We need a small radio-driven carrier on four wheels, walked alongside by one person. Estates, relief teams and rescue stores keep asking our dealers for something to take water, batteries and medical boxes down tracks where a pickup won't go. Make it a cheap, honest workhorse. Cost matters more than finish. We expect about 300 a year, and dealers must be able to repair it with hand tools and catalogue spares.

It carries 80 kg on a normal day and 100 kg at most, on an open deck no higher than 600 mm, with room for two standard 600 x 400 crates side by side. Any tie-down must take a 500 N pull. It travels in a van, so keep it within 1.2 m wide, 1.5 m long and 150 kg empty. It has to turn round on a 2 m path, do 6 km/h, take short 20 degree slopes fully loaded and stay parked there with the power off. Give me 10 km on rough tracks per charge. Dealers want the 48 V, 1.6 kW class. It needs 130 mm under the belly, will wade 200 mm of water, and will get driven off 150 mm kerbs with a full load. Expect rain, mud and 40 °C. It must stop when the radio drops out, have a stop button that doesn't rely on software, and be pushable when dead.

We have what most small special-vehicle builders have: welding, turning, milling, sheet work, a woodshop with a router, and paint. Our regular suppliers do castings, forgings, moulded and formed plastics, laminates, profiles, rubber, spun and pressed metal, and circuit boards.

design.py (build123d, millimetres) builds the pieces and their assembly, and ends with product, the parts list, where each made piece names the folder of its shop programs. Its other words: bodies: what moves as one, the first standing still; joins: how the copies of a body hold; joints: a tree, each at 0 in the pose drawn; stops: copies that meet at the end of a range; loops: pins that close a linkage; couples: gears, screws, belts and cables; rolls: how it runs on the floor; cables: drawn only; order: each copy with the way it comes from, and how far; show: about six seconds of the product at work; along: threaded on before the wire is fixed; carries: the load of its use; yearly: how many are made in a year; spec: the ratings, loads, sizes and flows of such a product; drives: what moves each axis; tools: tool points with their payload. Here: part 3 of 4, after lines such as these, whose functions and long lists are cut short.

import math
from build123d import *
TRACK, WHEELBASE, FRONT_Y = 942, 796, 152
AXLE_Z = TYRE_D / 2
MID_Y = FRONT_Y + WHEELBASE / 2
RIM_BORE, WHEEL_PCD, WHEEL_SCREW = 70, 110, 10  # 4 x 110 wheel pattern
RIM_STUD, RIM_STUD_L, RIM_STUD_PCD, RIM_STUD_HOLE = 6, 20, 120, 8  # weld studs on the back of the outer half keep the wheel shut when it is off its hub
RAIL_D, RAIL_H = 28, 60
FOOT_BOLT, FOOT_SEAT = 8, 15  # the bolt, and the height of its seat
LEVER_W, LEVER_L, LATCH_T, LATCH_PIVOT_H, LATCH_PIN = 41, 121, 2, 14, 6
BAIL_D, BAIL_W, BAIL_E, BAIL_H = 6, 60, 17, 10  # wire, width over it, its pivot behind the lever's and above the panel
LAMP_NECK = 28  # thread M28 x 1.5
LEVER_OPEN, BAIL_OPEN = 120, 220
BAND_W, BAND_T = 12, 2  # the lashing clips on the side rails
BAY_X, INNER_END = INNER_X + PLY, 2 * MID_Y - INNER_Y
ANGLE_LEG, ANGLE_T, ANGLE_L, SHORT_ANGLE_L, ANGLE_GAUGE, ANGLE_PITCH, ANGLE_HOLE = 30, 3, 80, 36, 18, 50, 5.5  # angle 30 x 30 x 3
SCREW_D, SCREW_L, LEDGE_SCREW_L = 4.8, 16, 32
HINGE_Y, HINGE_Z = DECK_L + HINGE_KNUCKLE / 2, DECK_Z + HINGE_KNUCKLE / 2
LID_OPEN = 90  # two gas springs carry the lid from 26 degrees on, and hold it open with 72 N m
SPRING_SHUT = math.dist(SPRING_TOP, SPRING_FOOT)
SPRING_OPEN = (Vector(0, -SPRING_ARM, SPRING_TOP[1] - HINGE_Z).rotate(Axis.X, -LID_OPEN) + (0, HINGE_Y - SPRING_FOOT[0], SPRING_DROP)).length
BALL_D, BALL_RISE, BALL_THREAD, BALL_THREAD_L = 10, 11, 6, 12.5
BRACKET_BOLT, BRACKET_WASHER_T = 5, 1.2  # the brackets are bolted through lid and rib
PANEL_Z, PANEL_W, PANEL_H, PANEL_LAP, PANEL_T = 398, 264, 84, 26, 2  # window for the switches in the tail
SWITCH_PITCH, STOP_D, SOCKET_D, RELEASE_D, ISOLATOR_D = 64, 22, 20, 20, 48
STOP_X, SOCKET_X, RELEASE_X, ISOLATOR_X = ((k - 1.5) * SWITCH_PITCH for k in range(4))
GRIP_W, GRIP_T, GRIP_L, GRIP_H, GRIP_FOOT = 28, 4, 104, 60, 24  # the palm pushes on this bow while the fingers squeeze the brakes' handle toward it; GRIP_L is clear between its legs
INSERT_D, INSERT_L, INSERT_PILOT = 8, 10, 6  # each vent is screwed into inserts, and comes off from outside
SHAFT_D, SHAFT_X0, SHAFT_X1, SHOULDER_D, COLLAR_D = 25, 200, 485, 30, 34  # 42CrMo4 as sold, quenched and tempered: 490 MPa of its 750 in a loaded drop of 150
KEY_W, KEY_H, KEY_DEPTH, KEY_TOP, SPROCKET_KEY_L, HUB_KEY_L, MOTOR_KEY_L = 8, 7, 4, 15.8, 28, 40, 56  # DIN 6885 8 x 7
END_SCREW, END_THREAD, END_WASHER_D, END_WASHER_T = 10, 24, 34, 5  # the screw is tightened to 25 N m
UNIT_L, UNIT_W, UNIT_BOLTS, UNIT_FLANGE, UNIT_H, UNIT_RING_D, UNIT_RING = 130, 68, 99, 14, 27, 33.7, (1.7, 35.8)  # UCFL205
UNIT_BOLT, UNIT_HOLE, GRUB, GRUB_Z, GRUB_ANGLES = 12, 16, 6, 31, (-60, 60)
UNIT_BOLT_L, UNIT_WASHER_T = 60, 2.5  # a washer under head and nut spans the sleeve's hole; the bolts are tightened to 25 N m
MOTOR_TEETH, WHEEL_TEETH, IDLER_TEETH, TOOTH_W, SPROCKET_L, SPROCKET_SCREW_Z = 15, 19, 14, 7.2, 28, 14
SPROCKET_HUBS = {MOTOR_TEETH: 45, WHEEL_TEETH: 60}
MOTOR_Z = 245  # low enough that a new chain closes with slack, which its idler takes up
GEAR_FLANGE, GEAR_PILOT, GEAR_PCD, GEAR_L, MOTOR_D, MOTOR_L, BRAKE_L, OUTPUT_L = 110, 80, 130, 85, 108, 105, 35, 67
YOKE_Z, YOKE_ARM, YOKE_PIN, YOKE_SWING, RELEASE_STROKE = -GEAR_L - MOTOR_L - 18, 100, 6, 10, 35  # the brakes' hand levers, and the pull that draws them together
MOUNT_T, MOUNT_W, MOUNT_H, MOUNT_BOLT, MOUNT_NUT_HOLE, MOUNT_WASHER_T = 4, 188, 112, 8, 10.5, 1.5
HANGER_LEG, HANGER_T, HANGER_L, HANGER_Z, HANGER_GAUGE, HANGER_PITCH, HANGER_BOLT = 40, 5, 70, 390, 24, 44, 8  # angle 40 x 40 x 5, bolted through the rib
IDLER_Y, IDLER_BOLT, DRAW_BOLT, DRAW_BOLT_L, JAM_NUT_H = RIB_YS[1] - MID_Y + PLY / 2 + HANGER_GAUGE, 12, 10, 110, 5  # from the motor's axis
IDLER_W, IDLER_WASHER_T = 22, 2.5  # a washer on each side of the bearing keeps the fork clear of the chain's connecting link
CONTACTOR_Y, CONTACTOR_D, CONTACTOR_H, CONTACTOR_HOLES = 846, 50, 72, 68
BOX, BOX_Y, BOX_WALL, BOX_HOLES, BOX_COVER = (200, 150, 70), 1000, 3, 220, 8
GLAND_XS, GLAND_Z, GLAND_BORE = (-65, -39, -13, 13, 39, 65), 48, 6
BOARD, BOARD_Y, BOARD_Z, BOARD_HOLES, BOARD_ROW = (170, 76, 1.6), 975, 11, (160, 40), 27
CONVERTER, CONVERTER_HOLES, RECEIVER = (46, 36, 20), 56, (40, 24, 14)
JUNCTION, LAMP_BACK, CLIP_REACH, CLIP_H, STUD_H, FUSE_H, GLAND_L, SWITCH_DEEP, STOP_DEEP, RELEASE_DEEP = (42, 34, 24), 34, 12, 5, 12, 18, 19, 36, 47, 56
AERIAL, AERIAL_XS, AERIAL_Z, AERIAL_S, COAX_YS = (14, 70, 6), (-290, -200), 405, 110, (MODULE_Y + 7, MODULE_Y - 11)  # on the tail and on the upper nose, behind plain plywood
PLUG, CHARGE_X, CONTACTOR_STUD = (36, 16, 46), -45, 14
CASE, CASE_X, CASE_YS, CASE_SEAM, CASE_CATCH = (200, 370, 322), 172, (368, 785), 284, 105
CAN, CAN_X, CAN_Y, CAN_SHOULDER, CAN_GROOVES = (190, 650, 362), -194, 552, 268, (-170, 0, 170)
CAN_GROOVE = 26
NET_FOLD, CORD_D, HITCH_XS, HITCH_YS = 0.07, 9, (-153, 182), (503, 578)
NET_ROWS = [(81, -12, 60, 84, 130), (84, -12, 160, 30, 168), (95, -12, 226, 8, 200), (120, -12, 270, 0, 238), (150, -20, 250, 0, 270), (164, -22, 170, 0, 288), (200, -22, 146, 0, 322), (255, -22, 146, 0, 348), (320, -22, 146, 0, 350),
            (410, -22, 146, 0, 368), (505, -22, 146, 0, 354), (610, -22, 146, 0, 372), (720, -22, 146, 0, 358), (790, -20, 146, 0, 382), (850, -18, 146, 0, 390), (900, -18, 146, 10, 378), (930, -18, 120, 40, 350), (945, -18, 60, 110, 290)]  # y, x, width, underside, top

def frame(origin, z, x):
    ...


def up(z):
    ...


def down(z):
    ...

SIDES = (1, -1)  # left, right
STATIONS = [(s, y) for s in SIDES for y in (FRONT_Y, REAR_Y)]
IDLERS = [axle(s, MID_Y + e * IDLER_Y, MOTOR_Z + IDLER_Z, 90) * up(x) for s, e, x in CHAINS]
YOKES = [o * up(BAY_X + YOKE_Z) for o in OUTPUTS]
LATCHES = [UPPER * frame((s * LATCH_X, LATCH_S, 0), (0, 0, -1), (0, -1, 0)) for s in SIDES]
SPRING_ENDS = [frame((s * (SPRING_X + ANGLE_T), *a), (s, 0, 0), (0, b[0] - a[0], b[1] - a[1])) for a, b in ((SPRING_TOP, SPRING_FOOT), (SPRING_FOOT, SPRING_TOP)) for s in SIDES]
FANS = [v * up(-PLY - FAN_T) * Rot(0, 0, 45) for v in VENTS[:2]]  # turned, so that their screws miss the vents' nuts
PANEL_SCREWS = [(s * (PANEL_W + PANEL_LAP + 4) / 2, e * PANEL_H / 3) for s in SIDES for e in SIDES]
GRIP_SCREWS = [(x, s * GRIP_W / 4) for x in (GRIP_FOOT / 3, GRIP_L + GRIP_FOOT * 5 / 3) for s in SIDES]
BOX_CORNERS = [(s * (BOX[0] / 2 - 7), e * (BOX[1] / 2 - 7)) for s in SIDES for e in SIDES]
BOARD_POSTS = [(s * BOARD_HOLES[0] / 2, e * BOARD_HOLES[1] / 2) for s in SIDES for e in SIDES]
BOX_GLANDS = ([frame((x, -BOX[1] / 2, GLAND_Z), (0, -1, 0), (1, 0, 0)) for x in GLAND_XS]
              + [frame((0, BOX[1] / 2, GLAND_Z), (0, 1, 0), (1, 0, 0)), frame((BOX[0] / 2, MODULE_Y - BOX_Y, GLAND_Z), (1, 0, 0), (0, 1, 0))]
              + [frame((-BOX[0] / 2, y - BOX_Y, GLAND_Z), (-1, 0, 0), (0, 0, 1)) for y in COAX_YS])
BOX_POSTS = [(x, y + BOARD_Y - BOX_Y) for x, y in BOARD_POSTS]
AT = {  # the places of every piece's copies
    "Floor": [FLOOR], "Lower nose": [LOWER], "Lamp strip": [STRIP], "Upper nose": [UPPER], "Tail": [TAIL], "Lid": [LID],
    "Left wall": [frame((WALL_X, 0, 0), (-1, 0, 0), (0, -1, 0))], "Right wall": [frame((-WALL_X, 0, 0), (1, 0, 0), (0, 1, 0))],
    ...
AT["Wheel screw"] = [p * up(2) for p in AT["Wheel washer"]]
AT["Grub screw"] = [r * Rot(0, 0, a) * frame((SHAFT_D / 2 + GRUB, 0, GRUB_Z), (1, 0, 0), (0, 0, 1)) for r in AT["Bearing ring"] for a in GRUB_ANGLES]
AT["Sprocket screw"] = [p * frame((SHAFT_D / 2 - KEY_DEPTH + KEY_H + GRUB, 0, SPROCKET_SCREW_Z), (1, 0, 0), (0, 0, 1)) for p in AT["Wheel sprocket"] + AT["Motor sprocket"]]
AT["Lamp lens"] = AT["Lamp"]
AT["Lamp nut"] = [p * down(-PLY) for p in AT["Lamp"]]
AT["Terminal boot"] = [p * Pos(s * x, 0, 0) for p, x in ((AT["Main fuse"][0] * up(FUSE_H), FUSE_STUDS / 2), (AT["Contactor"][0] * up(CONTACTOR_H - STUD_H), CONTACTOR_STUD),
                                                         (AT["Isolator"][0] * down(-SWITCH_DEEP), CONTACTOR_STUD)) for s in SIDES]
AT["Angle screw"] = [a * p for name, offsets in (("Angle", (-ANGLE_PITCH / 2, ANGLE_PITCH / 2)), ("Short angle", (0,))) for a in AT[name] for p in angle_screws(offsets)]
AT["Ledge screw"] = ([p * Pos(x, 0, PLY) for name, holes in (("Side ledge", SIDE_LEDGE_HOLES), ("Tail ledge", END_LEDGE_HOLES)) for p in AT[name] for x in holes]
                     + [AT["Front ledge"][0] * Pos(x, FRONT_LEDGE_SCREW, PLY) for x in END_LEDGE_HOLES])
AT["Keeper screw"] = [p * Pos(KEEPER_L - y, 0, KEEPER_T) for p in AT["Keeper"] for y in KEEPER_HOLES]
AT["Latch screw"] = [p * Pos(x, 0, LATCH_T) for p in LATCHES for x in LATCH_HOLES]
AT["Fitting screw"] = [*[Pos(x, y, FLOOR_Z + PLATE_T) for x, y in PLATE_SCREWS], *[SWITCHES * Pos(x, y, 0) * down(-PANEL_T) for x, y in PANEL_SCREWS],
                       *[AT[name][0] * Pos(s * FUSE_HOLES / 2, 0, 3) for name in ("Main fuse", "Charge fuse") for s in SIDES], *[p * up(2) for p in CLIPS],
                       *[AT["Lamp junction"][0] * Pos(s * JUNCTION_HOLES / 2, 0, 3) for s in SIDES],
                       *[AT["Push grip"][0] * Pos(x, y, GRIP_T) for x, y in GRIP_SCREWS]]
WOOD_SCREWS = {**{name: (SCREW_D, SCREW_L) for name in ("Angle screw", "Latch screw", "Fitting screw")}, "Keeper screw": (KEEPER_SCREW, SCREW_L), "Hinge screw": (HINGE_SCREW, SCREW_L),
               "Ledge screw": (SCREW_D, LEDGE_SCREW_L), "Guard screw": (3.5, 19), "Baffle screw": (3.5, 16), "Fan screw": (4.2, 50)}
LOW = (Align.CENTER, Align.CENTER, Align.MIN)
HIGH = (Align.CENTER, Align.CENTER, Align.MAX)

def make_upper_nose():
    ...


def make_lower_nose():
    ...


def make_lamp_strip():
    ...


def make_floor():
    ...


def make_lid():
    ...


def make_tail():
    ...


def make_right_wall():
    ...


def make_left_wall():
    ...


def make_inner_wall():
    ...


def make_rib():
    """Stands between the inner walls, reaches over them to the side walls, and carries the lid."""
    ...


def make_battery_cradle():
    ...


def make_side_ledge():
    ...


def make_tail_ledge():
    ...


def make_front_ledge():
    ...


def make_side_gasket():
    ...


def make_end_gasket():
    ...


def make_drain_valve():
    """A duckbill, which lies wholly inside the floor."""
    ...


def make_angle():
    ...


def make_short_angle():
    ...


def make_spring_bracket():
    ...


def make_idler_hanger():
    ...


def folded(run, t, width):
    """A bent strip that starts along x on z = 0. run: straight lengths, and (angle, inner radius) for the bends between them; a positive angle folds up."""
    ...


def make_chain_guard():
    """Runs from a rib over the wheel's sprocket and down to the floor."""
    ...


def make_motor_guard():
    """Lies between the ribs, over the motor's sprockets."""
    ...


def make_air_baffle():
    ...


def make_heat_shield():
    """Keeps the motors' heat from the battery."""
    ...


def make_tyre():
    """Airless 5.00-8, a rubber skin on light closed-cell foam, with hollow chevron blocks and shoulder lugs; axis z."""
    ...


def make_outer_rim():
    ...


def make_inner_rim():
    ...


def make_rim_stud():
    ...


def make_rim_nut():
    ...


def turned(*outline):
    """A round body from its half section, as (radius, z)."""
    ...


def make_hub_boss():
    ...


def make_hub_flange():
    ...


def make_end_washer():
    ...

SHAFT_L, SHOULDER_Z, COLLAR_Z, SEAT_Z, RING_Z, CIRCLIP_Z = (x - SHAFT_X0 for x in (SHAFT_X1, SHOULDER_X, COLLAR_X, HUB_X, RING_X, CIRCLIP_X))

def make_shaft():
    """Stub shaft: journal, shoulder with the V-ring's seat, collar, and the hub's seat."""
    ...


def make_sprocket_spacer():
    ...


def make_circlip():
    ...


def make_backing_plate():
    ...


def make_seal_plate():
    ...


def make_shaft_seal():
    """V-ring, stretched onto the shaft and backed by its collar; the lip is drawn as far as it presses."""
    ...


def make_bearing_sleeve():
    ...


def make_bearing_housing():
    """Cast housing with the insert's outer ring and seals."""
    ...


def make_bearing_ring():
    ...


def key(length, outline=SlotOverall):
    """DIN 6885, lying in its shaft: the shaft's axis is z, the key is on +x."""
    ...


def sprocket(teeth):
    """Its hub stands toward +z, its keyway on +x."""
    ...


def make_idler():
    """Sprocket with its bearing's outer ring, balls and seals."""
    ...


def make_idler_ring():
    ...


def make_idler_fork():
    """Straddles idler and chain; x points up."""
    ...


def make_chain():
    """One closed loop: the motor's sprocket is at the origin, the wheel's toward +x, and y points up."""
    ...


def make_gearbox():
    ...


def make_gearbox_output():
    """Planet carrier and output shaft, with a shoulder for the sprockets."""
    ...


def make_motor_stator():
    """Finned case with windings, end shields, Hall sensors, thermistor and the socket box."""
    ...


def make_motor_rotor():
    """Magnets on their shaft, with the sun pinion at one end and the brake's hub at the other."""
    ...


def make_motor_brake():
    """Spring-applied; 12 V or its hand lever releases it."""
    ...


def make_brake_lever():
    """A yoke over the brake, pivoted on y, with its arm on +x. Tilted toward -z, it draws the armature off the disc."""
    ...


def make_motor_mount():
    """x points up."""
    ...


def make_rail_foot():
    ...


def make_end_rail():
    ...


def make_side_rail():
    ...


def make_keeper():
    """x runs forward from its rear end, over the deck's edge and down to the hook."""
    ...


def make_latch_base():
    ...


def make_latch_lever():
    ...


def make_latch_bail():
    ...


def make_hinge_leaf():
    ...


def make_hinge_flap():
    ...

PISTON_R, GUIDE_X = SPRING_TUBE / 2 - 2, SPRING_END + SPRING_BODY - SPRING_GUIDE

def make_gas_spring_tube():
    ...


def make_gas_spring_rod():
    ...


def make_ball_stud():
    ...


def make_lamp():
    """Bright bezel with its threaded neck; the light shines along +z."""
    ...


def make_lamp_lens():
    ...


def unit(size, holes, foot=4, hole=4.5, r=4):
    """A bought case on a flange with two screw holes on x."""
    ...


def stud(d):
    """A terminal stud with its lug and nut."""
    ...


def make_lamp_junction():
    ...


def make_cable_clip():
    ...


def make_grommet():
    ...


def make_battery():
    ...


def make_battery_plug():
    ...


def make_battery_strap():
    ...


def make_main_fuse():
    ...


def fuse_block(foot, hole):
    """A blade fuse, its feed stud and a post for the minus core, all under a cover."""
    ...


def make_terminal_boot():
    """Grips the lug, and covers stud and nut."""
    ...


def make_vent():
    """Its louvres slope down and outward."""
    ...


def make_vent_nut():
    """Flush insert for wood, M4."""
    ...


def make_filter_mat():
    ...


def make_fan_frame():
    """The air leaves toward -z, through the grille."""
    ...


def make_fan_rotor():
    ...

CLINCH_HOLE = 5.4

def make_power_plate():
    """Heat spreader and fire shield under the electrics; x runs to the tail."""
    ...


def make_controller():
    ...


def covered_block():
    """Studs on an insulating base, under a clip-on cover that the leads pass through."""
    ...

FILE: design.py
def make_contactor():
    with BuildPart() as relay:
        add(unit((CONTACTOR_D, 30, 10), CONTACTOR_HOLES))
        Cylinder(CONTACTOR_D / 2, CONTACTOR_H - STUD_H, align=LOW)
        with Locations(up(CONTACTOR_H - STUD_H)):
            Box(2, CONTACTOR_D - 8, STUD_H - 2, align=LOW)
            with GridLocations(2 * CONTACTOR_STUD, 0, 2, 1):
                add(stud(6))
        with Locations((GLAND_XS[3], CONTACTOR_D / 2 - 3, GLAND_Z)):  # coil plug
            Box(12, 16, 10)
        with Locations((0, -CONTACTOR_D / 2 - 2, 30)):  # precharge resistor
            Box(30, 12, 14)
    return relay.part


def make_enclosure():
    w, length, h = BOX
    with BuildPart() as box:
        add(unit(BOX, BOX_HOLES, r=7))
        with BuildSketch(Plane.XY.offset(BOX_WALL)):
            RectangleRounded(w - 2 * BOX_WALL, length - 2 * BOX_WALL, 4)
            with Locations(BOX_CORNERS):
                Circle(6, mode=Mode.SUBTRACT)
        extrude(amount=h, mode=Mode.SUBTRACT)
        with Locations([(x, y, BOX_WALL) for x, y in BOX_POSTS]):
            Cylinder(3.5, BOARD_Z - BOX_WALL, align=LOW)
        with Locations([(x, y, BOARD_Z) for x, y in BOX_POSTS]):
            Hole(1.5, 7)
        with Locations([(x, y, h) for x, y in BOX_CORNERS]):
            Hole(2, 12)
        with Locations(BOX_GLANDS):
            Hole(6, BOX_WALL + 1)
    return box.part

def make_enclosure_cover():
    with BuildPart() as cover:
        with BuildSketch():
            RectangleRounded(BOX[0], BOX[1], 7)
        extrude(amount=BOX_COVER)
        with BuildSketch():
            RectangleRounded(BOX[0] - 2 * BOX_WALL, BOX[1] - 2 * BOX_WALL, 4)
            with Locations(BOX_CORNERS):
                Circle(6, mode=Mode.SUBTRACT)
        extrude(amount=BOX_COVER - BOX_WALL, mode=Mode.SUBTRACT)
        with Locations(BOX_CORNERS):
            Hole(2.25)
    return cover.part


def make_gland():
    with BuildPart() as gland:
        add(turned((0, -7), (6, -7), (6, 5), (7.5, 6), (7.5, 15), (5, GLAND_L), (0, GLAND_L)))
        with BuildSketch():
            RegularPolygon(7.5, 6, major_radius=False)
        extrude(amount=4)
        Hole(GLAND_BORE / 2)
    return gland.part


def make_mixer_board():
    with BuildPart() as board:
        Box(*BOARD, align=LOW)
        with Locations(BOARD_POSTS):
            Hole(1.6)
    return board.part


def make_converter():
    return unit(CONVERTER, CONVERTER_HOLES)


def make_receiver():
    with BuildPart() as case:
        Box(*RECEIVER, align=LOW)
        fillet(case.edges().filter_by(Axis.Z), 3)
    return case.part


def make_aerial():
    with BuildPart() as dipole:
        with BuildSketch():
            RectangleRounded(*AERIAL[:2], 4)
        extrude(amount=AERIAL[2])
    return dipole.part


def switch_panel_outline():
    with BuildSketch() as outline:
        RectangleRounded(PANEL_W + 2 * PANEL_LAP, PANEL_H + PANEL_LAP, 6)
        for x, d in ((STOP_X, STOP_D), (SOCKET_X, SOCKET_D), (RELEASE_X, RELEASE_D), (ISOLATOR_X, ISOLATOR_D)):
            with Locations((x, 0)):
                Circle(d / 2 + 0.15, mode=Mode.SUBTRACT)
        with Locations(PANEL_SCREWS):
            Circle(ANGLE_HOLE / 2, mode=Mode.SUBTRACT)
    return outline.sketch


def make_switch_panel():
    with BuildPart() as panel:
        extrude(switch_panel_outline(), amount=PANEL_T, dir=(0, 0, 1))
    return panel.part


def panel_body(d, collar, high, bore, deep):
    """What a panel nut holds: a collar on the panel and a threaded barrel behind it."""
    return turned((0, -deep), (d / 2 - 1, -deep), (d / 2 - 1, -16), (d / 2, -15), (d / 2, 0), (collar / 2, 0), (collar / 2, high), (bore / 2, high), (bore / 2, -2.9), (bore / 2 + 1, -2.9), (bore / 2 + 1, -10), (0, -10))


def make_stop_button():
    return panel_body(STOP_D, 29.5, 11, 14.1, STOP_DEEP)


def make_stop_head():
    return turned((0, -5), (8, -5), (8, -3), (7, -3), (7, 16), (13, 20), (20, 24), (20, 33), (14, 38), (0, 39))


def make_isolator():
    with BuildPart() as switch:
        add(panel_body(ISOLATOR_D, 62, 8, 20.1, SWITCH_DEEP))
        with Locations(down(-SWITCH_DEEP)), GridLocations(2 * CONTACTOR_STUD, 0, 2, 1):
            add(stud(6))
    return switch.part


def make_isolator_knob():
    with BuildPart() as knob:
        add(turned((0, -9.9), (11, -9.9), (11, -3), (10, -3), (10, 8.1), (26, 8.1), (24, 15), (0, 15)))
        with BuildSketch(Plane.XY.offset(15)):
            SlotOverall(46, 14)
        extrude(amount=16, taper=4)
    return knob.part


RELEASE_FLOOR = -7 - RELEASE_STROKE


def make_release_guide():
    r = RELEASE_D / 2
    return turned((0, -RELEASE_DEEP), (4, -RELEASE_DEEP), (8, 8 - RELEASE_DEEP), (8, -16), (r, -15), (r, 0), (13, 0), (13, 4), (4.05, 4), (4.05, -3), (6.05, -3), (6.05, RELEASE_FLOOR), (0, RELEASE_FLOOR))


def make_release_handle():
    with BuildPart() as handle:
        add(turned((0, RELEASE_FLOOR), (6, RELEASE_FLOOR), (6, RELEASE_FLOOR + 4), (4, RELEASE_FLOOR + 4), (4, 26), (0, 26)))
        with BuildSketch(Plane.XY.offset(24)):
            SlotOverall(56, 14, rotation=90)
        extrude(amount=12, taper=4)
    return handle.part


GRIP_RUN = [GRIP_FOOT - 2 * GRIP_T, (90, GRIP_T), GRIP_H - 4 * GRIP_T, (-90, GRIP_T), GRIP_L - 2 * GRIP_T,
            (-90, GRIP_T), GRIP_H - 4 * GRIP_T, (90, GRIP_T), GRIP_FOOT - 2 * GRIP_T]


def make_push_grip():
    """A bow over the release handle; x points up."""
    with BuildPart() as grip:
        add(folded(GRIP_RUN, GRIP_T, GRIP_W))
        with Locations(GRIP_SCREWS):
            Hole(ANGLE_HOLE / 2)
    return grip.part


def make_charge_socket():
    return turned((0, -SWITCH_DEEP), (8, -SWITCH_DEEP), (8, -16), (SOCKET_D / 2, -15), (SOCKET_D / 2, 0), (13, 0), (13, 3), (11.5, 3), (11.5, 15), (10, 16), (0, 16))


def make_hard_case():
    w, length, h = CASE
    with BuildPart() as case:
        with BuildSketch():
            RectangleRounded(w - 8, length - 8, 26)
        extrude(amount=h, taper=-0.7)
        fillet(case.edges().group_by(Axis.Z)[0], 12)
        fillet(case.edges().group_by(Axis.Z)[-1], 20)
        for z, grow, high in ((CASE_SEAM - 26, 12, 12), (CASE_SEAM - 14, 26, 13), (CASE_SEAM + 1, 26, 11), (CASE_SEAM + 12, 14, 6)):  # the flanges of tub and lid
            with BuildSketch(Plane.XY.offset(z)):
                RectangleRounded(w + grow, length + grow, 28 + grow / 2)
            extrude(amount=high)
        with BuildSketch(Plane.XZ):  # guards each side of the catches run on over the lid
            Polygon((0, h + 4), (0, CASE_SEAM - 90), (w / 2 + 3, CASE_SEAM - 90), (w / 2 + 19, CASE_SEAM - 60), (w / 2 + 19, CASE_SEAM + 14), (w / 2 - 12, h + 4), align=None)
            mirror(about=Plane.YZ)
        guard = extrude(amount=4, both=True, mode=Mode.PRIVATE)
        with Locations([(0, e * CASE_CATCH + s * 24) for e in SIDES for s in SIDES]):
            add(guard)
        for e in SIDES:
            with Locations((w / 2 + 8, e * CASE_CATCH, CASE_SEAM - 16)):
                Box(16, 40, 66)
            with Locations((w / 2 - 4, e * (CASE_CATCH + 12), 14)):
                Box(10, 26, CASE_SEAM - 90, align=LOW)
        with Locations((w / 2 - 2, 0, 122)):
            Box(6, 170, 104)
        with Locations(frame((w / 2 - 4, 0, CASE_SEAM - 62), (1, 0, 0), (0, 0, 1))):  # breather valve
            Cylinder(20, 16, align=LOW)
            Cylinder(14, 20, align=LOW)
        with Locations(up(h - 2)):
            Box(w - 100, 2 * CASE_CATCH - 80, 4, align=LOW)
            with GridLocations(w - 70, 0, 2, 1):  # stacking ribs along the lid
                Box(6, length - 60, 6, align=LOW)
        with BuildSketch(Plane.XY.offset(CASE_SEAM - 14)):  # padlock ears beside the guards
            with Locations([(w / 2 + 8, e * (CASE_CATCH + 42)) for e in SIDES]):
                RectangleRounded(26, 30, 7)
        extrude(amount=30)
        with Locations([(w / 2 + 13, e * (CASE_CATCH + 44), CASE_SEAM + 16) for e in SIDES]):
            Hole(4, 31)
    return case.part


def make_water_can():
    w, length, h = CAN
    with BuildPart() as can:
        with BuildSketch():
            RectangleRounded(w - 8, length - 8, 36)
        extrude(amount=CAN_SHOULDER + 10)
        fillet(can.edges().group_by(Axis.Z)[0], 20)
        with BuildPart():
            with BuildSketch(Plane.XY.offset(CAN_SHOULDER)):
                RectangleRounded(w, length, 40)
            top = extrude(amount=h - CAN_SHOULDER)
            fillet(top.edges().group_by(Axis.Z)[-1], 30)
        for y in CAN_GROOVES:  # between the handles
            with BuildSketch(Plane.YZ):
                with Locations((y, h)):
                    RectangleRounded(56, 2 * CAN_GROOVE, 18)
            extrude(amount=w, both=True, mode=Mode.SUBTRACT)
        with Locations((0, 0, 22)):  # the mould's seam
            Box(4, length - 4, CAN_SHOULDER - 22, align=LOW)
    return can.part


def make_net_roll():
    with BuildPart() as net:
        for k, (y, x, wide, low, high) in enumerate(NET_ROWS):
            with BuildSketch(Plane.XZ.offset(-y)):
                with BuildLine():
                    turns = [2 * math.pi * i / 28 for i in range(28)]
                    folds = [1 - NET_FOLD * (i % 2) * (1.2 + math.sin(1.7 * i + 1.1 * k)) for i in range(28)]
                    Spline([(x + wide / 2 * f * math.copysign(abs(math.sin(t)) ** 0.75, math.sin(t)), (low + high) / 2 - (high - low) / 2 * f * math.copysign(abs(math.cos(t)) ** 0.85, math.cos(t))) for t, f in zip(turns, folds)], periodic=True)
                make_face()
        loft(ruled=True)
    return net.part


def coil(core, turns):
    """Close turns of cord round a core of this diameter, about z."""
    with BuildPart() as cord:
        with BuildSketch(Plane.XZ):
            with Locations([((core + CORD_D) / 2, (k - (turns - 1) / 2) * (CORD_D - 1)) for k in range(turns)]):
                Circle(CORD_D / 2)
        revolve(axis=Axis.Z)
    return cord.part


KNOT_H, KNOT_CORE = RAIL_D / 2 + 1.5 * CORD_D, 1.4 * CORD_D


def make_cord_hitch():
    """Three turns of the lashing cord round a rail, and its knot."""
    with BuildPart() as hitch:
        with Locations(Rot(0, 90, 0)):
            add(coil(RAIL_D, 3))
        with Locations(up(KNOT_H) * Rot(12, 9, 0)):
            add(coil(KNOT_CORE, 2))
    return hitch.part


def make_lashing_clip():
    """A band round the rail, shut by a toggle on its outer side, -y; the cord is knotted round its eye."""
    r = RAIL_D / 2
    with BuildPart() as clip:
        with Locations(Rot(0, 90, 0)):
            Cylinder(r + BAND_T, BAND_W)
        with BuildLine(Plane.YZ):
            toggle = CenterArc((0, 0), r + BAND_T + 1, 110, 110)
        with BuildSketch(Plane(origin=toggle @ 0, z_dir=toggle % 0)):
            Circle(2.5)
        sweep(path=toggle)
        with Locations([Rot(a, 0, 0) * up(r + BAND_T + 2) * Rot(0, 90, 0) for a in (20, 130, 160)]):  # its pins
            Cylinder(3, BAND_W + 2)
        with Locations(up(r)):
            Cylinder(KNOT_CORE / 2, KNOT_H + CORD_D - r, align=LOW)
        with Locations(Rot(0, 90, 0)):
            Hole(r)
    return clip.part


def make_cord_knot():
    with BuildPart() as knot:
        with Locations(up(KNOT_H + 2)):
            add(coil(KNOT_CORE, 2))
    return knot.part


# ================================================================ standard fasteners
def socket_screw(d, length, head, high, key_size, dome=0):
    with BuildPart() as screw:
        add(turned((0, -length), (0.42 * d, -length), (d / 2, 0.08 * d - length), (d / 2, 0), (head / 2, 0), *([(head / 2, 0.2 * high), (0.4 * head, 0.65 * high), (dome / 2, high)] if dome else [(head / 2, 0.9 * high), (0.44 * head, high)]), (0, high)))
        with BuildSketch(Plane.XY.offset(high)):
            RegularPolygon(key_size / 2, 6, major_radius=False)
        extrude(amount=-0.55 * high, mode=Mode.SUBTRACT)
    return screw.part


def pan_screw(d, length, head, high, pointed=True):
    with BuildPart() as screw:
        tip = [(0.1 * d, -length), (d / 2, 0.8 * d - length)] if pointed else [(0.39 * d, -length), (d / 2, 0.12 * d - length)]
        add(turned((0, -length), *tip, (d / 2, 0), (head / 2, 0), (head / 2, 0.55 * high), (head / 3, high), (0, high)))
        with Locations(up(high)), Locations(Rot(0, 0, 0), Rot(0, 0, 90)):
            Box(head / 2, d / 5, high / 2, align=HIGH, mode=Mode.SUBTRACT)
    return screw.part


def sunk_screw(d, length):
    with BuildPart() as screw:
        add(turned((0, -length), (0.04 * d, -length), (d / 2, 1.2 * d - length), (d / 2, -d / 2), (d, 0), (0, 0)))
        with Locations(Rot(0, 0, 0), Rot(0, 0, 90)):
            Box(d, d / 5, d / 3, align=HIGH, mode=Mode.SUBTRACT)
    return screw.part


def grub_screw(d):
    with BuildPart() as screw:
        add(turned((0, -d), (0.4 * d, -d), (d / 2, -0.9 * d), (d / 2, 0), (0, 0)))
        with BuildSketch():
            RegularPolygon(d / 4, 6, major_radius=False)
        extrude(amount=-0.4 * d, mode=Mode.SUBTRACT)
    return screw.part


def hex_bolt(d, length, flats, high):
    with BuildPart() as bolt:
        with BuildSketch():
            RegularPolygon(flats / 2, 6, major_radius=False)
        extrude(amount=high)
        add(turned((0, -length), (d / 2 - 0.6, -length), (d / 2, 0.6 - length), (d / 2, 0), (0, 0)))
    return bolt.part


def nut(d, flats, high, collar=0):
    with BuildPart() as body:
        with BuildSketch():
            RegularPolygon(flats / 2, 6, major_radius=False)
        extrude(amount=high)
        if collar:
            with Locations(up(high)):
                Cone(0.47 * flats, 0.4 * flats, collar, align=LOW)
        Hole(d / 2)
    return body.part


def washer(bore, outside, t):
    return turned((bore / 2, 0), (outside / 2, 0), (outside / 2, t), (bore / 2, t))


def clinch_nut(d, hole, shank, outside, high):
    return turned((d / 2, -shank), (hole / 2, -shank), (hole / 2, 0), (outside / 2, 0), (outside / 2, high), (d / 2, high))


def copies(name, piece):
    return [place * piece for place in AT[name]]


if __name__ == "__main__":
    wood_screw = pan_screw(SCREW_D, SCREW_L, 9.1, 4)
    assembly = Compound(children=[
        *copies("Floor", make_floor()),  # Floor
        *copies("Lower nose", make_lower_nose()),  # Lower nose
        *copies("Lamp strip", make_lamp_strip()),  # Lamp strip
        *copies("Upper nose", make_upper_nose()),  # Upper nose
        *copies("Tail", make_tail()),  # Tail
        *copies("Lid", make_lid()),  # Lid
        *copies("Left wall", make_left_wall()),  # Left wall
        *copies("Right wall", make_right_wall()),  # Right wall
        *copies("Inner wall", make_inner_wall()),  # Inner wall
        *copies("Rib", make_rib()),  # Rib
        *copies("Battery cradle", make_battery_cradle()),  # Battery cradle
        *copies("Side ledge", make_side_ledge()),  # Side ledge
        *copies("Tail ledge", make_tail_ledge()),  # Tail ledge
        *copies("Front ledge", make_front_ledge()),  # Front ledge
        *copies("Side gasket", make_side_gasket()),  # Side gasket
        *copies("End gasket", make_end_gasket()),  # End gasket
        *copies("Drain valve", make_drain_valve()),  # Drain valve
        *copies("Heat shield", make_heat_shield()),  # Heat shield
        *copies("Air baffle", make_air_baffle()),  # Air baffle
        *copies("Baffle screw", pan_screw(*WOOD_SCREWS["Baffle screw"], 6.6, 2.9)),  # Baffle screw
        *copies("Angle", make_angle()),  # Angle
        *copies("Short angle", make_short_angle()),  # Short angle
        *copies("Bearing housing", make_bearing_housing()),  # Bearing housing
        *copies("Bearing ring", make_bearing_ring()),  # Bearing ring
        *copies("Seal plate", make_seal_plate()),  # Seal plate
        *copies("Shaft seal", make_shaft_seal()),  # Shaft seal
        *copies("Backing plate", make_backing_plate()),  # Backing plate
        *copies("Bearing sleeve", make_bearing_sleeve()),  # Bearing sleeve
        *copies("Outer bearing bolt", hex_bolt(UNIT_BOLT, UNIT_BOLT_L, 18, 7.5)),  # Outer bearing bolt
        *copies("Inner bearing bolt", hex_bolt(UNIT_BOLT, UNIT_BOLT_L, 18, 7.5)),  # Inner bearing bolt
        *copies("Bearing washer", washer(13, 24, UNIT_WASHER_T)),  # Bearing washer
        *copies("Bearing nut", nut(UNIT_BOLT, 18, 10.8, 3.6)),  # Bearing nut
        *copies("Shaft", make_shaft()),  # Shaft
        *copies("Wheel sprocket", sprocket(WHEEL_TEETH)),  # Wheel sprocket
        *copies("Sprocket spacer", make_sprocket_spacer()),  # Sprocket spacer
        *copies("Circlip", make_circlip()),  # Circlip
        *copies("Sprocket key", key(SPROCKET_KEY_L, Rectangle)),  # Sprocket key
        *copies("Hub key", key(HUB_KEY_L)),  # Hub key
        *copies("Hub boss", make_hub_boss()),  # Hub boss
        *copies("Hub flange", make_hub_flange()),  # Hub flange
        *copies("End washer", make_end_washer()),  # End washer
        *copies("End screw", socket_screw(END_SCREW, 25, 17.5, 5.5, 6, 7)),  # End screw
        *copies("Inner rim", make_inner_rim()),  # Inner rim
        *copies("Outer rim", make_outer_rim()),  # Outer rim
        *copies("Rim stud", make_rim_stud()),  # Rim stud
        *copies("Rim nut", make_rim_nut()),  # Rim nut
        *copies("Tyre", make_tyre()),  # Tyre
        *copies("Wheel washer", washer(10.5, 20, 2)),  # Wheel washer
        *copies("Gearbox", make_gearbox()),  # Gearbox
        *copies("Motor stator", make_motor_stator()),  # Motor stator
        *copies("Motor rotor", make_motor_rotor()),  # Motor rotor
        *copies("Motor brake", make_motor_brake()),  # Motor brake
        *copies("Brake lever", make_brake_lever()),  # Brake lever
        *copies("Gearbox output", make_gearbox_output()),  # Gearbox output
        *copies("Motor mount", make_motor_mount()),  # Motor mount
        *copies("Gearbox screw", socket_screw(8, 16, 13, 8, 6)),  # Gearbox screw
        *copies("Mount bolt", hex_bolt(MOUNT_BOLT, 30, 13, 5.3)),  # Mount bolt
        *copies("Mount washer", washer(8.4, 30, MOUNT_WASHER_T)),  # Mount washer
        *copies("Mount nut", clinch_nut(MOUNT_BOLT, MOUNT_NUT_HOLE, 1.4, 12.7, 5.5)),  # Mount nut
        *copies("Motor key", key(MOTOR_KEY_L)),  # Motor key
        *copies("Motor sprocket", sprocket(MOTOR_TEETH)),  # Motor sprocket
        *copies("Chain", make_chain()),  # Chain
        *copies("Idler", make_idler()),  # Idler
        *copies("Idler ring", make_idler_ring()),  # Idler ring
        *copies("Idler washer", washer(13, 24, IDLER_WASHER_T)),  # Idler washer
        *copies("Idler fork", make_idler_fork()),  # Idler fork
        *copies("Idler bolt", hex_bolt(IDLER_BOLT, 55, 18, 7.5)),  # Idler bolt
        *copies("Idler nut", nut(IDLER_BOLT, 18, 10.8, 3.6)),  # Idler nut
        *copies("Draw bolt", hex_bolt(DRAW_BOLT, DRAW_BOLT_L, 16, 6.4)),  # Draw bolt
        *copies("Draw nut", nut(DRAW_BOLT, 16, 8.4, 3)),  # Draw nut
        *copies("Jam nut", nut(DRAW_BOLT, 16, JAM_NUT_H)),  # Jam nut
        *copies("Idler hanger", make_idler_hanger()),  # Idler hanger
        *copies("Hanger bolt", hex_bolt(HANGER_BOLT, 35, 13, 5.3)),  # Hanger bolt
        *copies("Hanger washer", washer(8.4, 24, 2)),  # Hanger washer
        *copies("Hanger nut", nut(HANGER_BOLT, 13, 6.8, 2.4)),  # Hanger nut
        *copies("Chain guard", make_chain_guard()),  # Chain guard
        *copies("Motor guard", make_motor_guard()),  # Motor guard
        *copies("Guard screw", pan_screw(*WOOD_SCREWS["Guard screw"], 6.6, 2.9)),  # Guard screw
        *copies("Rail foot", make_rail_foot()),  # Rail foot
        *copies("End rail", make_end_rail()),  # End rail
        *copies("Side rail", make_side_rail()),  # Side rail
        *copies("Foot bolt", socket_screw(FOOT_BOLT, 50, 13, 8, 6)),  # Foot bolt
        *copies("Foot washer", washer(8.4, 24, 2)),  # Foot washer
        *copies("Lid washer", washer(8.4, 24, 2)),  # Lid washer
        *copies("Foot nut", nut(FOOT_BOLT, 13, 6.8, 2.4)),  # Foot nut
        *copies("Keeper", make_keeper()),  # Keeper
        *copies("Latch base", make_latch_base()),  # Latch base
        *copies("Latch lever", make_latch_lever()),  # Latch lever
        *copies("Latch bail", make_latch_bail()),  # Latch bail
        *copies("Hinge leaf", make_hinge_leaf()),  # Hinge leaf
        *copies("Hinge flap", make_hinge_flap()),  # Hinge flap
        *copies("Hinge screw", sunk_screw(*WOOD_SCREWS["Hinge screw"])),  # Hinge screw
        *copies("Spring bracket", make_spring_bracket()),  # Spring bracket
        *copies("Bracket nut", nut(BRACKET_BOLT, 8, 4.7, 1.5)),  # Bracket nut
        *copies("Bracket washer", washer(5.3, 15, BRACKET_WASHER_T)),  # Bracket washer
        *copies("Bracket bolt", socket_screw(BRACKET_BOLT, 30, 9.5, 2.75, 3, 3.8)),  # Bracket bolt
        *copies("Gas spring tube", make_gas_spring_tube()),  # Gas spring tube
        *copies("Gas spring rod", make_gas_spring_rod()),  # Gas spring rod
        *copies("Ball stud", make_ball_stud()),  # Ball stud
        *copies("Stud nut", nut(BALL_THREAD, 10, 5.2, 1.8)),  # Stud nut
        *copies("Lamp", make_lamp()),  # Lamp
        *copies("Lamp junction", make_lamp_junction()),  # Lamp junction
        *copies("Cable clip", make_cable_clip()),  # Cable clip
        *copies("Battery", make_battery()),  # Battery
        *copies("Battery plug", make_battery_plug()),  # Battery plug
        *copies("Battery strap", make_battery_strap()),  # Battery strap
        *copies("Main fuse", make_main_fuse()),  # Main fuse
        *copies("Charge fuse", fuse_block(3, ANGLE_HOLE)),  # Charge fuse
        *copies("Converter fuse", fuse_block(4, 4.5)),  # Converter fuse
        *copies("Terminal boot", make_terminal_boot()),  # Terminal boot
        *copies("Grommet", make_grommet()),  # Grommet
        *copies("Power plate", make_power_plate()),  # Power plate
        *copies("Clinch nut", clinch_nut(4, CLINCH_HOLE, 0.9, 7.9, 2)),  # Clinch nut
        *copies("Plate screw", pan_screw(4, 10, 8, 3.1, False)),  # Plate screw
        *copies("Controller", make_controller()),  # Controller
        *copies("Controller fuses", covered_block()),  # Controller fuses
        *copies("Busbar", covered_block()),  # Busbar
        *copies("Contactor", make_contactor()),  # Contactor
        *copies("Enclosure", make_enclosure()),  # Enclosure
        *copies("Enclosure cover", make_enclosure_cover()),  # Enclosure cover
        *copies("Gland", make_gland()),  # Gland
        *copies("Cover screw", pan_screw(4, 16, 8, 3.1, False)),  # Cover screw
        *copies("Mixer board", make_mixer_board()),  # Mixer board
        *copies("Board screw", pan_screw(3, 6, 5.6, 2.4, False)),  # Board screw
        *copies("Converter", make_converter()),  # Converter
        *copies("Receiver", make_receiver()),  # Receiver
        *copies("Aerial", make_aerial()),  # Aerial
        *copies("Switch panel", make_switch_panel()),  # Switch panel
        *copies("Charge socket", make_charge_socket()),  # Charge socket
        *copies("Socket nut", nut(SOCKET_D, 25, 4)),  # Socket nut
        *copies("Release guide", make_release_guide()),  # Release guide
        *copies("Release handle", make_release_handle()),  # Release handle
        *copies("Release nut", nut(RELEASE_D, 25, 4)),  # Release nut
        *copies("Push grip", make_push_grip()),  # Push grip
        *copies("Vent", make_vent()),  # Vent
        *copies("Filter mat", make_filter_mat()),  # Filter mat
        *copies("Fan frame", make_fan_frame()),  # Fan frame
        *copies("Fan rotor", make_fan_rotor()),  # Fan rotor
        *copies("Fan screw", pan_screw(*WOOD_SCREWS["Fan screw"], 8, 3.5)),  # Fan screw
        *copies("Vent screw", pan_screw(4, 25, 8, 3.1, False)),  # Vent screw
        *copies("Vent nut", make_vent_nut()),  # Vent nut
        *copies("Hard case", make_hard_case()),  # Hard case
        *copies("Water can", make_water_can()),  # Water can
        *copies("Net roll", make_net_roll()),  # Net roll
        *copies("Cord hitch", make_cord_hitch()),  # Cord hitch
        *copies("Lashing clip", make_lashing_clip()),  # Lashing clip
        *copies("Cord knot", make_cord_knot()),  # Cord knot
        *copies("Wheel screw", socket_screw(WHEEL_SCREW, 16, 17.5, 5.5, 6, 7)),  # Wheel screw
        *copies("Grub screw", grub_screw(GRUB)),  # Grub screw
        *copies("Sprocket screw", grub_screw(GRUB)),  # Sprocket screw
        *copies("Lamp lens", make_lamp_lens()),  # Lamp lens
        *copies("Lamp nut", nut(LAMP_NECK, 36, 6)),  # Lamp nut
        *copies("Stop button", make_stop_button()),  # Stop button
        *copies("Stop head", make_stop_head()),  # Stop head
        *copies("Isolator", make_isolator()),  # Isolator
        *copies("Isolator knob", make_isolator_knob()),  # Isolator knob
        *copies("Stop nut", nut(STOP_D, 28, 6)),  # Stop nut
        *copies("Isolator nut", nut(ISOLATOR_D, 56, 6)),  # Isolator nut
        *copies("Angle screw", wood_screw),  # Angle screw
        *copies("Ledge screw", pan_screw(SCREW_D, LEDGE_SCREW_L, 9.1, 4)),  # Ledge screw
        *copies("Keeper screw", sunk_screw(*WOOD_SCREWS["Keeper screw"])),  # Keeper screw
        *copies("Latch screw", wood_screw),  # Latch screw
        *copies("Fitting screw", wood_screw),  # Fitting screw
    ])


# ================================================================ the product
def named(name, *numbers):
    """The names of a piece's copies: all, or those at these places in its list."""
    return [f"{name}-{k + 1}" for k in numbers or range(len(AT[name]))]


def share(name, k, parts):
    """The k-th of so many equal shares of a piece's copies."""
    each = len(AT[name]) // parts
    return named(name, *range(k * each, (k + 1) * each))


def put(name, way=(0, 0, 1), travel=60, only=(), along=(), then=()):
    """Steps that bring a piece's copies from way, in the piece's own axes; copies that come from one side share a step. then: further moves on the way out."""
    steps = {}
    for k in only or range(len(AT[name])):
        place = AT[name][k]
        side = tuple(round(v, 6) + 0.0 for v in (place * Pos(way)).position - place.position)
        steps.setdefault(side, []).extend(f"{n}-{k + 1}" for n in (name, *along))
    return [{"put": names, "path": [[travel * v for v in side], *map(list, then)]} if then else {"put": names, "from": list(side), "travel": travel} for side, names in steps.items()]


def singly(name, way=(0, 0, 1), travel=60, only=(), along=(), then=()):
    return [step for k in only or range(len(AT[name])) for step in put(name, way, travel, (k,), along, then)]


def point(place, x=0, y=0, z=0):
    return list((place * Pos(x, y, z)).position)


def lead(d, finish, *corners, body="hull", bend=3.6, starts_on=None, ends_on=None):
    """A cable along straight runs, its corners rounded to bend x its diameter."""
    spots = [Vector(c) for c in corners]
    ways = [(b - a).normalized() for a, b in zip(spots, spots[1:])]
    through = [(starts_on or body, spots[0], ways[0])]
    for at, before, after in zip(spots[1:], ways, ways[1:]):
        back = max(bend * d * math.tan(math.radians(before.get_angle(after)) / 2), d)
        through += [(body, at - before * back, before), (body, at + after * back, after)]
    return {"d": d, "finish": finish, "through": [[on, list(at), list(way)] for on, at, way in (*through, (ends_on or body, spots[-1], ways[-1]))]}


def made(folder, material, finish, **more):
    return {"folder": folder, "material": material, "finish": finish, **more}


def bought(name, material, finish, grams, **more):
    return {"bought": name, "material": material, "finish": finish, "grams": grams, **more}


def thread(male, d, pitch, a, b):
    return {"male": male, "d": d, "pitch": pitch, "from": list(a), "to": list(b)}


def panel_nut(d, high):
    return bought(f"panel nut M{d} x 1.5", "PA6", "black plastic", round(d / 4), threads=[thread(False, d, 1.5, (0, 0, 0), (0, 0, high))])


def barrel(d, length=15):
    return [thread(True, d, 1.5, (0, 0, 0), (0, 0, -length))]


OLIVE, RIM_OLIVE, CASE_OLIVE = "#4d5840 paint", "#434a2a paint", "#4a4c30 plastic"
GEARMOTOR = "brushless planetary gear motor 48 V 800 W 3000 rpm, 30:1, Hall sensors, winding thermistor, 12 V 10 W spring brake 4 N m with hand lever"
IDLER = "idler sprocket 08B-1, 14 teeth, on a sealed ball bearing, bore 12, inner ring 22 wide"
RELEASE = "spring-return T-handle without lock for a Bowden cable, M20 panel thread, stroke 35"
UNIT = "two-bolt flange ball bearing, bore 25, sealed, self-aligning (UCFL 205)"
LATCH = "toggle latch 165 x 60, wire bail, zinc steel, 2500 N"
HINGE = "heavy backflap hinge 100 x 144 x 3, stainless, 3 screws a leaf"
GAS_SPRING = "gas spring 8/18, stroke 200, length 485, 250 N, damped end stop, ball sockets"
FAN = "axial fan 80 x 80 x 38 with grille, 12 V 7 W, 135 m3/h, 380 Pa, IP55"
FOAM = "self-adhesive closed-cell EPDM foam tape 12 x 10, cut from the roll"
LAMP = "LED marker lamp 12 V 3 W, 56 mm bezel, IP67"
BOXED = "ABS enclosure 200 x 150 x 78, IP65, flanged, tapped for glands"
STOP = "emergency stop button 22 mm, 40 mm head, twist release, 1 NC, 10 A"
ISOLATOR = "rotary battery isolator 60 V 200 A with detents"
PLYWOOD = ("Floor", "Lower nose", "Lamp strip", "Upper nose", "Tail", "Lid", "Left wall", "Right wall", "Inner wall", "Rib", "Battery cradle", "Side ledge", "Tail ledge", "Front ledge")
# Nuts lock by their inserts; grub screws and the screws of wheels, hubs, gearboxes and motor mounts go in with thread locker. What passes through hull or lid is set in sealant.
STANDARD = {"Angle screw": "TAPPING 4.8x16", "Keeper screw": "WOOD 4.5x16", "Latch screw": "TAPPING 4.8x16", "Fitting screw": "TAPPING 4.8x16", "Ledge screw": "TAPPING 4.8x32",
            "Guard screw": "TAPPING 3.5x19", "Baffle screw": "TAPPING 3.5x16", "Fan screw": "TAPPING 4.2x50", "Hinge screw": "WOOD 5x16", "Outer bearing bolt": "ISO4017 M12x60", "Inner bearing bolt": "ISO4017 M12x60",
            "Bearing washer": "ISO7089 M12", "Bearing nut": "ISO7040 M12", "Grub screw": "ISO4026 M6x6", "Sprocket screw": "ISO4026 M6x6", "End screw": "ISO7380 M10x25", "Wheel washer": "ISO7089 M10",
            "Wheel screw": "ISO7380 M10x16", "Gearbox screw": "ISO4762 M8x16", "Mount bolt": "ISO4017 M8x30", "Foot bolt": "ISO4762 M8x50",
            "Idler bolt": "ISO4017 M12x55", "Idler washer": "ISO7089 M12", "Idler nut": "ISO7040 M12", "Draw bolt": "ISO4017 M10x110", "Draw nut": "ISO7040 M10", "Jam nut": "ISO4035 M10", "Hanger bolt": "ISO4017 M8x35", "Hanger nut": "ISO7040 M8",
            "Foot nut": "ISO7040 M8", "Bracket bolt": "ISO7380 M5x30", "Bracket nut": "ISO7040 M5", "Stud nut": "ISO7040 M6", "Vent screw": "ISO7045 M4x25",
            "Clinch nut": "CLINCH M4", "Plate screw": "ISO7045 M4x10", "Cover screw": "ISO7045 M4x16", "Board screw": "ISO7045 M3x6"}
PIECES = {
    **{name: made(name.lower().replace(" ", "_"), "plywood", OLIVE) for name in PLYWOOD},
    "Side gasket": bought(FOAM, "foam", "black rubber", 17), "End gasket": bought(FOAM + ", short", "foam", "black rubber", 12),
    "Angle": made("angle", "aluminium 6061-T6", "aluminium"), "Short angle": made("short_angle", "aluminium 6061-T6", "aluminium"),
    "Heat shield": made("heat_shield", "aluminium 5052-H32", "aluminium"), "Air baffle": made("air_baffle", "PP", "black plastic"),
    "Idler fork": made("idler_fork", "mild steel S235", "zinc steel"), "Idler hanger": made("idler_hanger", "structural steel S355", "zinc steel"),
    "Sprocket spacer": made("sprocket_spacer", "mild steel S235", "zinc steel"),
    "Seal plate": made("seal_plate", "stainless steel 304", "stainless steel"), "Backing plate": made("backing_plate", "mild steel S235", "zinc steel"),
    "Shaft": made("shaft", "alloy steel 42CrMo4", "blackened steel", threads=[thread(False, END_SCREW, 1.5, (0, 0, SHAFT_L), (0, 0, SHAFT_L - END_THREAD))]),
    "Hub boss": made("hub_boss", "mild steel S235", RIM_OLIVE), "Hub flange": made("hub_flange", "mild steel S235", RIM_OLIVE), "End washer": made("end_washer", "free-cutting steel 11SMnPb30", "zinc steel"),
    "Outer rim": made("outer_rim", "structural steel S355", RIM_OLIVE), "Inner rim": made("inner_rim", "structural steel S355", RIM_OLIVE),
    "Motor mount": made("motor_mount", "mild steel S235", "black paint"), "Chain guard": made("chain_guard", "PP", "black plastic"), "Motor guard": made("motor_guard", "PP", "black plastic"),
    "Rail foot": made("rail_foot", "PA6-GF30", "#202022 plastic"), "End rail": made("end_rail", "aluminium 6063-T6", "aluminium"), "Side rail": made("side_rail", "aluminium 6063-T6", "aluminium"),
    "Push grip": made("push_grip", "mild steel S235", "zinc steel"),
    "Keeper": made("keeper", "mild steel S235", "zinc steel"), "Spring bracket": made("spring_bracket", "mild steel S235", "zinc steel"),
    "Power plate": made("power_plate", "aluminium 5052-H32", "aluminium"), "Switch panel": made("switch_panel", "aluminium 5052-H32", OLIVE),
    "Mixer board": made("mixer_board", "FR4", "green plastic"),
    **{name: {"bought": size, "finish": "zinc steel"} for name, size in STANDARD.items()},

    **{name: bought("large washer ISO7093 M8, 24 x 2, zinc steel", "mild steel", "zinc steel", 6.2) for name in ("Hanger washer", "Foot washer", "Lid washer")},
    "Mount washer": bought("large or penny washer M8, 30 x 1.5, zinc steel", "mild steel", "zinc steel", 7.7),
    "Mount nut": bought("self-clinching nut M8, hole 10.5, zinc steel", "steel", "zinc steel", 3.7, threads=[thread(False, MOUNT_BOLT, 1.25, (0, 0, -1.4), (0, 0, 5.5))]),
    "Rim stud": bought("weld stud M6 x 20, ISO 13918 PT, steel 4.8, copper plated", "mild steel S235", "copper plated steel", 3.7, threads=[thread(True, RIM_STUD, 1, (0, 0, 2), (0, 0, RIM_STUD_L))]),
    "Rim nut": bought("serrated flange nut M6, class 8, zinc plated, DIN 6923", "steel", "zinc steel", 3.8, threads=[thread(False, RIM_STUD, 1, (0, 0, 0), (0, 0, 6))]),
    "Vent nut": bought("self-tapping screw-in nut for plywood, M4, 8 x 10, without collar", "zinc", "zinc", 0.7,
                       threads=[thread(False, 4, 0.7, (0, 0, -INSERT_L), (0, 0, -3)), thread(True, INSERT_D, -2.5, (0, 0, 0), (0, 0, -INSERT_L))]),
    "Bearing sleeve": bought("slotted spring pin ISO 13337 16 x 32, light duty", "spring steel", "oiled spring steel", 14),
    "Circlip": bought("shaft circlip DIN 471 25 x 1.2, groove 23.9 x 1.3", "spring steel", "blackened spring steel", 1.8, flexible=True),
    "Bracket washer": bought("large washer ISO7093 M5, 15 x 1.2, zinc steel", "mild steel", "zinc steel", 1.5),
    **{name: bought(f"round-ended shaft key 8 x 7, {length} long (DIN 6885)", "steel C45", "bright steel", grams) for name, length, grams in (("Hub key", HUB_KEY_L, 17), ("Motor key", MOTOR_KEY_L, 24))},
    "Sprocket key": bought("square-ended parallel key DIN6885 B 8 x 7 x 28, steel C45", "steel C45", "bright steel", 12),
    **{name: bought(f"sprocket 08B-1, {teeth} teeth, bore 25, keyway 8", "steel C45", "steel", grams, threads=[thread(False, GRUB, 1, (SPROCKET_HUBS[teeth] / 2, 0, SPROCKET_SCREW_Z), (KEY_TOP, 0, SPROCKET_SCREW_Z))])
       for name, teeth, grams in (("Wheel sprocket", WHEEL_TEETH, 596), ("Motor sprocket", MOTOR_TEETH, 296))},
    "Chain": bought("roller chain 08B-1, simplex, 80 pitches, with connecting link", "steel", "grey steel", 707),
    "Idler": bought(IDLER, "steel C45", "steel", 125), "Idler ring": bought(IDLER, "bearing steel 100Cr6", "bright steel", 30),
    "Tyre": bought("airless tyre 5.00-8, 450 x 128, block tread, foam core, 150 kg", "rubber", "#242426 rubber", 4300),  # 3200 of skin and tread, and 10 l of foam at 110 g/l
    "Bearing housing": bought(UNIT, "cast iron", "green paint", 535),
    "Bearing ring": bought(UNIT, "bearing steel 100Cr6", "bright steel", 86, threads=[thread(False, GRUB, 1, *[point(Rot(0, 0, a), d / 2, 0, GRUB_Z) for d in (UNIT_RING_D, SHAFT_D)]) for a in GRUB_ANGLES]),
    "Shaft seal": bought("V-ring V-30A, axial shaft seal, nbr", "rubber NBR", "black rubber", 3),
    "Drain valve": bought("duckbill valve for a 12 mm hole, EPDM", "rubber EPDM", "black rubber", 1), "Terminal boot": bought("insulating boot for an M6 stud terminal", "rubber EPDM", "red rubber", 2),
    "Gearbox": bought(GEARMOTOR, "aluminium", "aluminium", 1700, threads=[thread(False, 8, 1.25, point(p), point(p, z=-14)) for p in PolarLocations(GEAR_PCD / 2, 4, 45)]),
    "Gearbox output": bought(GEARMOTOR, "steel", "bright steel", 1000), "Motor stator": bought(GEARMOTOR, "aluminium", "black paint", 1900),
    "Motor rotor": bought(GEARMOTOR, "steel", "bright steel", 900), "Motor brake": bought(GEARMOTOR, "steel", "grey steel", 500), "Brake lever": bought(GEARMOTOR, "steel", "zinc steel", 75),
    "Release guide": bought(RELEASE, "zinc", "chrome", 60, threads=barrel(RELEASE_D)), "Release handle": bought(RELEASE, "steel", "#e0c020 plastic", 40), "Release nut": panel_nut(RELEASE_D, 4),
    "Latch base": bought(LATCH, "zinc steel", "zinc steel", 80), "Latch lever": bought(LATCH, "zinc steel", "zinc steel", 125), "Latch bail": bought(LATCH, "zinc steel", "zinc steel", 38),
    "Hinge leaf": bought(HINGE, "stainless steel 304", "stainless steel", 222), "Hinge flap": bought(HINGE, "stainless steel 304", "stainless steel", 184),
    "Gas spring tube": bought(GAS_SPRING, "mild steel S235", "black paint", 150), "Gas spring rod": bought(GAS_SPRING, "steel C45", "chrome", 107),
    "Ball stud": bought(GAS_SPRING, "zinc steel", "zinc steel", 9, threads=[thread(True, BALL_THREAD, 1, (0, 0, 0), (0, 0, -BALL_THREAD_L))]),
    "Vent": bought("louvred vent for an 80 mm fan, IP54 with its mat", "ASA", "black plastic", 45), "Filter mat": bought("air filter mat G3, 84 x 5", "felt", "grey fabric", 2),
    "Fan frame": bought(FAN, "PBT-GF30", "black plastic", 100), "Fan rotor": bought(FAN, "PBT-GF30", "dark grey plastic", 60),
    "Lamp": bought(LAMP, "aluminium", "chrome", 70, threads=barrel(LAMP_NECK, LAMP_BACK - 2)), "Lamp lens": bought(LAMP, "PC", "#ffd9a0 plastic", 12), "Lamp nut": panel_nut(LAMP_NECK, 6),
    "Lamp junction": bought("sealed junction block 2 x 4 way, 10 A", "PA6", "grey plastic", 35), "Cable clip": bought("P-clip 7 mm, nylon", "PA6", "black plastic", 2),
    "Grommet": bought("rubber grommet 24 x 20 for an 18 mm wall", "rubber EPDM", "black rubber", 5),
    "Battery": bought("lithium-ion battery 48 V 25 Ah with 100 A protection board and thermistor", "ABS", "#2a4d8f plastic", 8000),
    "Battery plug": bought("keyed two-pole battery plug 120 A", "PC", "#d8a818 plastic", 70), "Battery strap": bought("webbing strap 25 mm with cam buckle", "fabric", "black fabric", 60),
    "Main fuse": bought("bolt-down fuse 100 A 58 V in its holder", "PA6", "black plastic", 70),
    **{name: bought(f"blade fuse {amps} A 58 V in a covered block with feed stud and minus post", "PA6", "black plastic", 40) for name, amps in (("Charge fuse", 10), ("Converter fuse", 3))},
    "Controller": bought("reversible brushless motor controller 48 V, 25 A rated, limited to 40 A, Hall and thermistor inputs, ready and status outputs", "aluminium", "aluminium", 520),
    "Controller fuses": bought("covered fuse block with two bolt-down fuses 40 A 58 V", "PA6", "red plastic", 90), "Busbar": bought("busbar 150 A, four M6 studs, insulated base and cover", "brass", "black plastic", 110),
    "Contactor": bought("sealed DC contactor 150 A, 12 V coil, with precharge resistor", "PA6", "black plastic", 290),
    "Enclosure": bought(BOXED, "ABS", "light grey plastic", 270, threads=[*[thread(False, 3, 0.5, (x, y, BOARD_Z), (x, y, BOARD_Z - 7)) for x, y in BOX_POSTS], *[thread(False, 4, 0.7, (x, y, BOX[2]), (x, y, BOX[2] - 12)) for x, y in BOX_CORNERS],
                                                                          *[thread(False, 12, 1.5, point(g), point(g, z=-BOX_WALL)) for g in BOX_GLANDS]]),
    "Enclosure cover": bought("cover with gasket for the ABS enclosure 200 x 150", "ABS", "light grey plastic", 110), "Gland": bought("cable gland M12 x 1.5, cable 3 to 6 mm, nylon, IP68", "PA6", "grey plastic", 4, threads=barrel(12, 7)),
    "Converter": bought("potted DC converter 48 V to 12 V 5 A, current-limited", "aluminium", "aluminium", 70), "Receiver": bought("radio receiver 2.4 GHz 5 V, two aerial sockets, serial link with telemetry, failsafe", "ABS", "black plastic", 15),
    "Aerial": bought("self-adhesive dipole aerial 2.4 GHz, 2 dBi, with coaxial lead", "ABS", "black plastic", 8),
    "Stop button": bought(STOP, "PA6", "#e0c020 plastic", 30, threads=barrel(STOP_D)), "Stop head": bought(STOP, "PA6", "red plastic", 14), "Stop nut": panel_nut(STOP_D, 6),
    "Isolator": bought(ISOLATOR, "PA6", "black plastic", 150, threads=barrel(ISOLATOR_D)), "Isolator knob": bought(ISOLATOR, "PA6", "red plastic", 25), "Isolator nut": panel_nut(ISOLATOR_D, 6),
    "Charge socket": bought("keyed two-pole charge socket 20 mm, 10 A, with cap", "zinc", "chrome", 35, threads=barrel(SOCKET_D)), "Socket nut": panel_nut(SOCKET_D, 4),
    "Hard case": bought("hard transport case 20 l, empty", "PP", CASE_OLIVE, 2200, prop=True), "Water can": bought("water can 40 l, empty", "HDPE", CASE_OLIVE, 2400, prop=True),
    "Net roll": bought("camouflage net, rolled", "fabric", "#33391f fabric", 1500, prop=True), "Cord hitch": bought("lashing cord 9 mm, hitched", "fabric", "#5f7a55 fabric", 22),  # the cord belongs to the load
    "Cord knot": bought("lashing cord 9 mm, knotted", "fabric", "#5f7a55 fabric", 6), "Lashing clip": bought("toggle band clip with lashing eye, for 28 mm tube, stainless", "stainless steel 304", "stainless steel", 35),
}

SIDE_NAMES = ("left", "right")
WHEEL_NAMES = [f"{side} {end} wheel" for side in SIDE_NAMES for end in ("front", "rear")]
IDLER_NAMES = [name.replace("wheel", "idler") for name in WHEEL_NAMES]
ON_WHEEL = ("Shaft", "Shaft seal", "Wheel sprocket", "Sprocket spacer", "Circlip", "Sprocket key", "Hub key", "Hub boss", "Hub flange", "End washer", "End screw",
            "Inner rim", "Outer rim", "Rim stud", "Rim nut", "Tyre", "Wheel washer", "Wheel screw")
ON_LID = ("Lid", "Rail foot", "End rail", "Side rail", "Lashing clip", "Foot bolt", "Foot washer", "Lid washer", "Foot nut", "Keeper", "Keeper screw", "Hinge flap")
HALF_ON_LID, LOAD = ("Spring bracket", "Bracket bolt", "Bracket washer", "Bracket nut", "Ball stud", "Stud nut"), ("Hard case", "Water can", "Net roll", "Cord hitch", "Cord knot")
BODIES = {
    "hull": named("Floor"),
    **{name: [*[c for piece in ON_WHEEL for c in share(piece, k, 4)], *named("Bearing ring", k, k + 4), *share("Grub screw", k, 8), *share("Grub screw", k + 4, 8), *named("Sprocket screw", k)] for k, name in enumerate(WHEEL_NAMES)},
    **{f"{side} output": [*[c for piece in ("Gearbox output", "Motor key", "Motor sprocket") for c in share(piece, k, 2)], *share("Sprocket screw", k + 2, 4)] for k, side in enumerate(SIDE_NAMES)},
    **{f"{side} {part}": named(piece, k) for k, side in enumerate(SIDE_NAMES) for part, piece in (("rotor", "Motor rotor"), ("brake lever", "Brake lever"), ("fan", "Fan rotor"))},
    **{name: named("Idler", k) for k, name in enumerate(IDLER_NAMES)},
    "lid": [*[c for piece in ON_LID + LOAD for c in named(piece)], *[c for piece in HALF_ON_LID for c in share(piece, 0, 2)], *share("Hinge screw", 1, 2)],
    **{f"{side} spring {part}": named(f"Gas spring {part}", k) for k, side in enumerate(SIDE_NAMES) for part in ("tube", "rod")},
    **{f"{side} {part}": named(f"Latch {part}", k) for k, side in enumerate(SIDE_NAMES) for part in ("lever", "bail")},
    "stop head": named("Stop head"), "isolator knob": named("Isolator knob"), "brake release": named("Release handle"),
}


def hinge(name, at, on="hull", axis=(1, 0, 0), **more):
    return {"name": name, "type": "hinge", "on": on, "moves": name, "at": list(at), "axis": list(axis), **more}


UNLATCHED = {f"{side} {part}": angle for side in SIDE_NAMES for part, angle in (("lever", LEVER_OPEN), ("bail", BAIL_OPEN))}
JOINTS = [
    *[hinge(name, (s * TRACK / 2, y, AXLE_Z)) for name, (s, y) in zip(WHEEL_NAMES, STATIONS)],
    *[hinge(f"{side} {part}", (s * BAY_X, MID_Y, MOTOR_Z)) for side, s in zip(SIDE_NAMES, SIDES) for part in ("output", "rotor")],
    *[hinge(name, point(p)) for name, p in zip(IDLER_NAMES, IDLERS)],
    # Squeezed toward the push grip, the handle at the tail lifts both brakes, so that the carrier can be pushed without power; let go, its spring draws it home and holds it there
    {"name": "brake release", "type": "slide", "on": "hull", "moves": "brake release", "at": point(AT["Release handle"][0]), "axis": [0, 1, 0], "range": [0, RELEASE_STROKE], "holds_by": ["Release guide-1", "Release handle-1"]},
    *[hinge(f"{side} brake lever", point(p), axis=(0, -s, 0), range=[0, YOKE_SWING]) for side, s, p in zip(SIDE_NAMES, SIDES, YOKES)],
    hinge("lid", (0, HINGE_Y, HINGE_Z), axis=(-1, 0, 0), range=[0, LID_OPEN], after=UNLATCHED, holds_by="hand"),
    *[joint for side, p in zip(SIDE_NAMES, SPRING_ENDS) for joint in (
        hinge(f"{side} spring tube", point(p, z=BALL_RISE), on="lid"),  # a ball joint that turns in one plane
        {"name": f"{side} spring rod", "type": "slide", "on": f"{side} spring tube", "moves": f"{side} spring rod", "at": point(p, GUIDE_X, 0, BALL_RISE), "axis": list(Plane(p).x_dir), "range": [0, SPRING_OPEN - SPRING_SHUT]})],
    # A shut lever holds itself, 1.1 mm of draw past dead centre; as it rises, its loose bail swings back
    *[hinge(f"{side} lever", point(p, z=LATCH_PIVOT_H), axis=(-1, 0, 0), range=[0, LEVER_OPEN], after={f"{side} bail": LEVER_OPEN}, holds_by="hand") for side, p in zip(SIDE_NAMES, LATCHES)],
    *[hinge(f"{side} bail", point(p, -BAIL_E, 0, BAIL_H), on=f"{side} lever", slack=True) for side, p in zip(SIDE_NAMES, LATCHES)],
    {"name": "stop head", "type": "slide", "on": "hull", "moves": "stop head", "at": point(AT["Stop head"][0]), "axis": [0, -1, 0], "range": [0, 5], "holds_by": ["Stop button-1", "Stop head-1"]},
    hinge("isolator knob", point(AT["Isolator"][0]), axis=(0, 1, 0), holds_by=["Isolator-1", "Isolator knob-1"]),
    *[hinge(f"{side} fan", point(p), axis=(0, 1, 0)) for side, p in zip(SIDE_NAMES, FANS)],
]
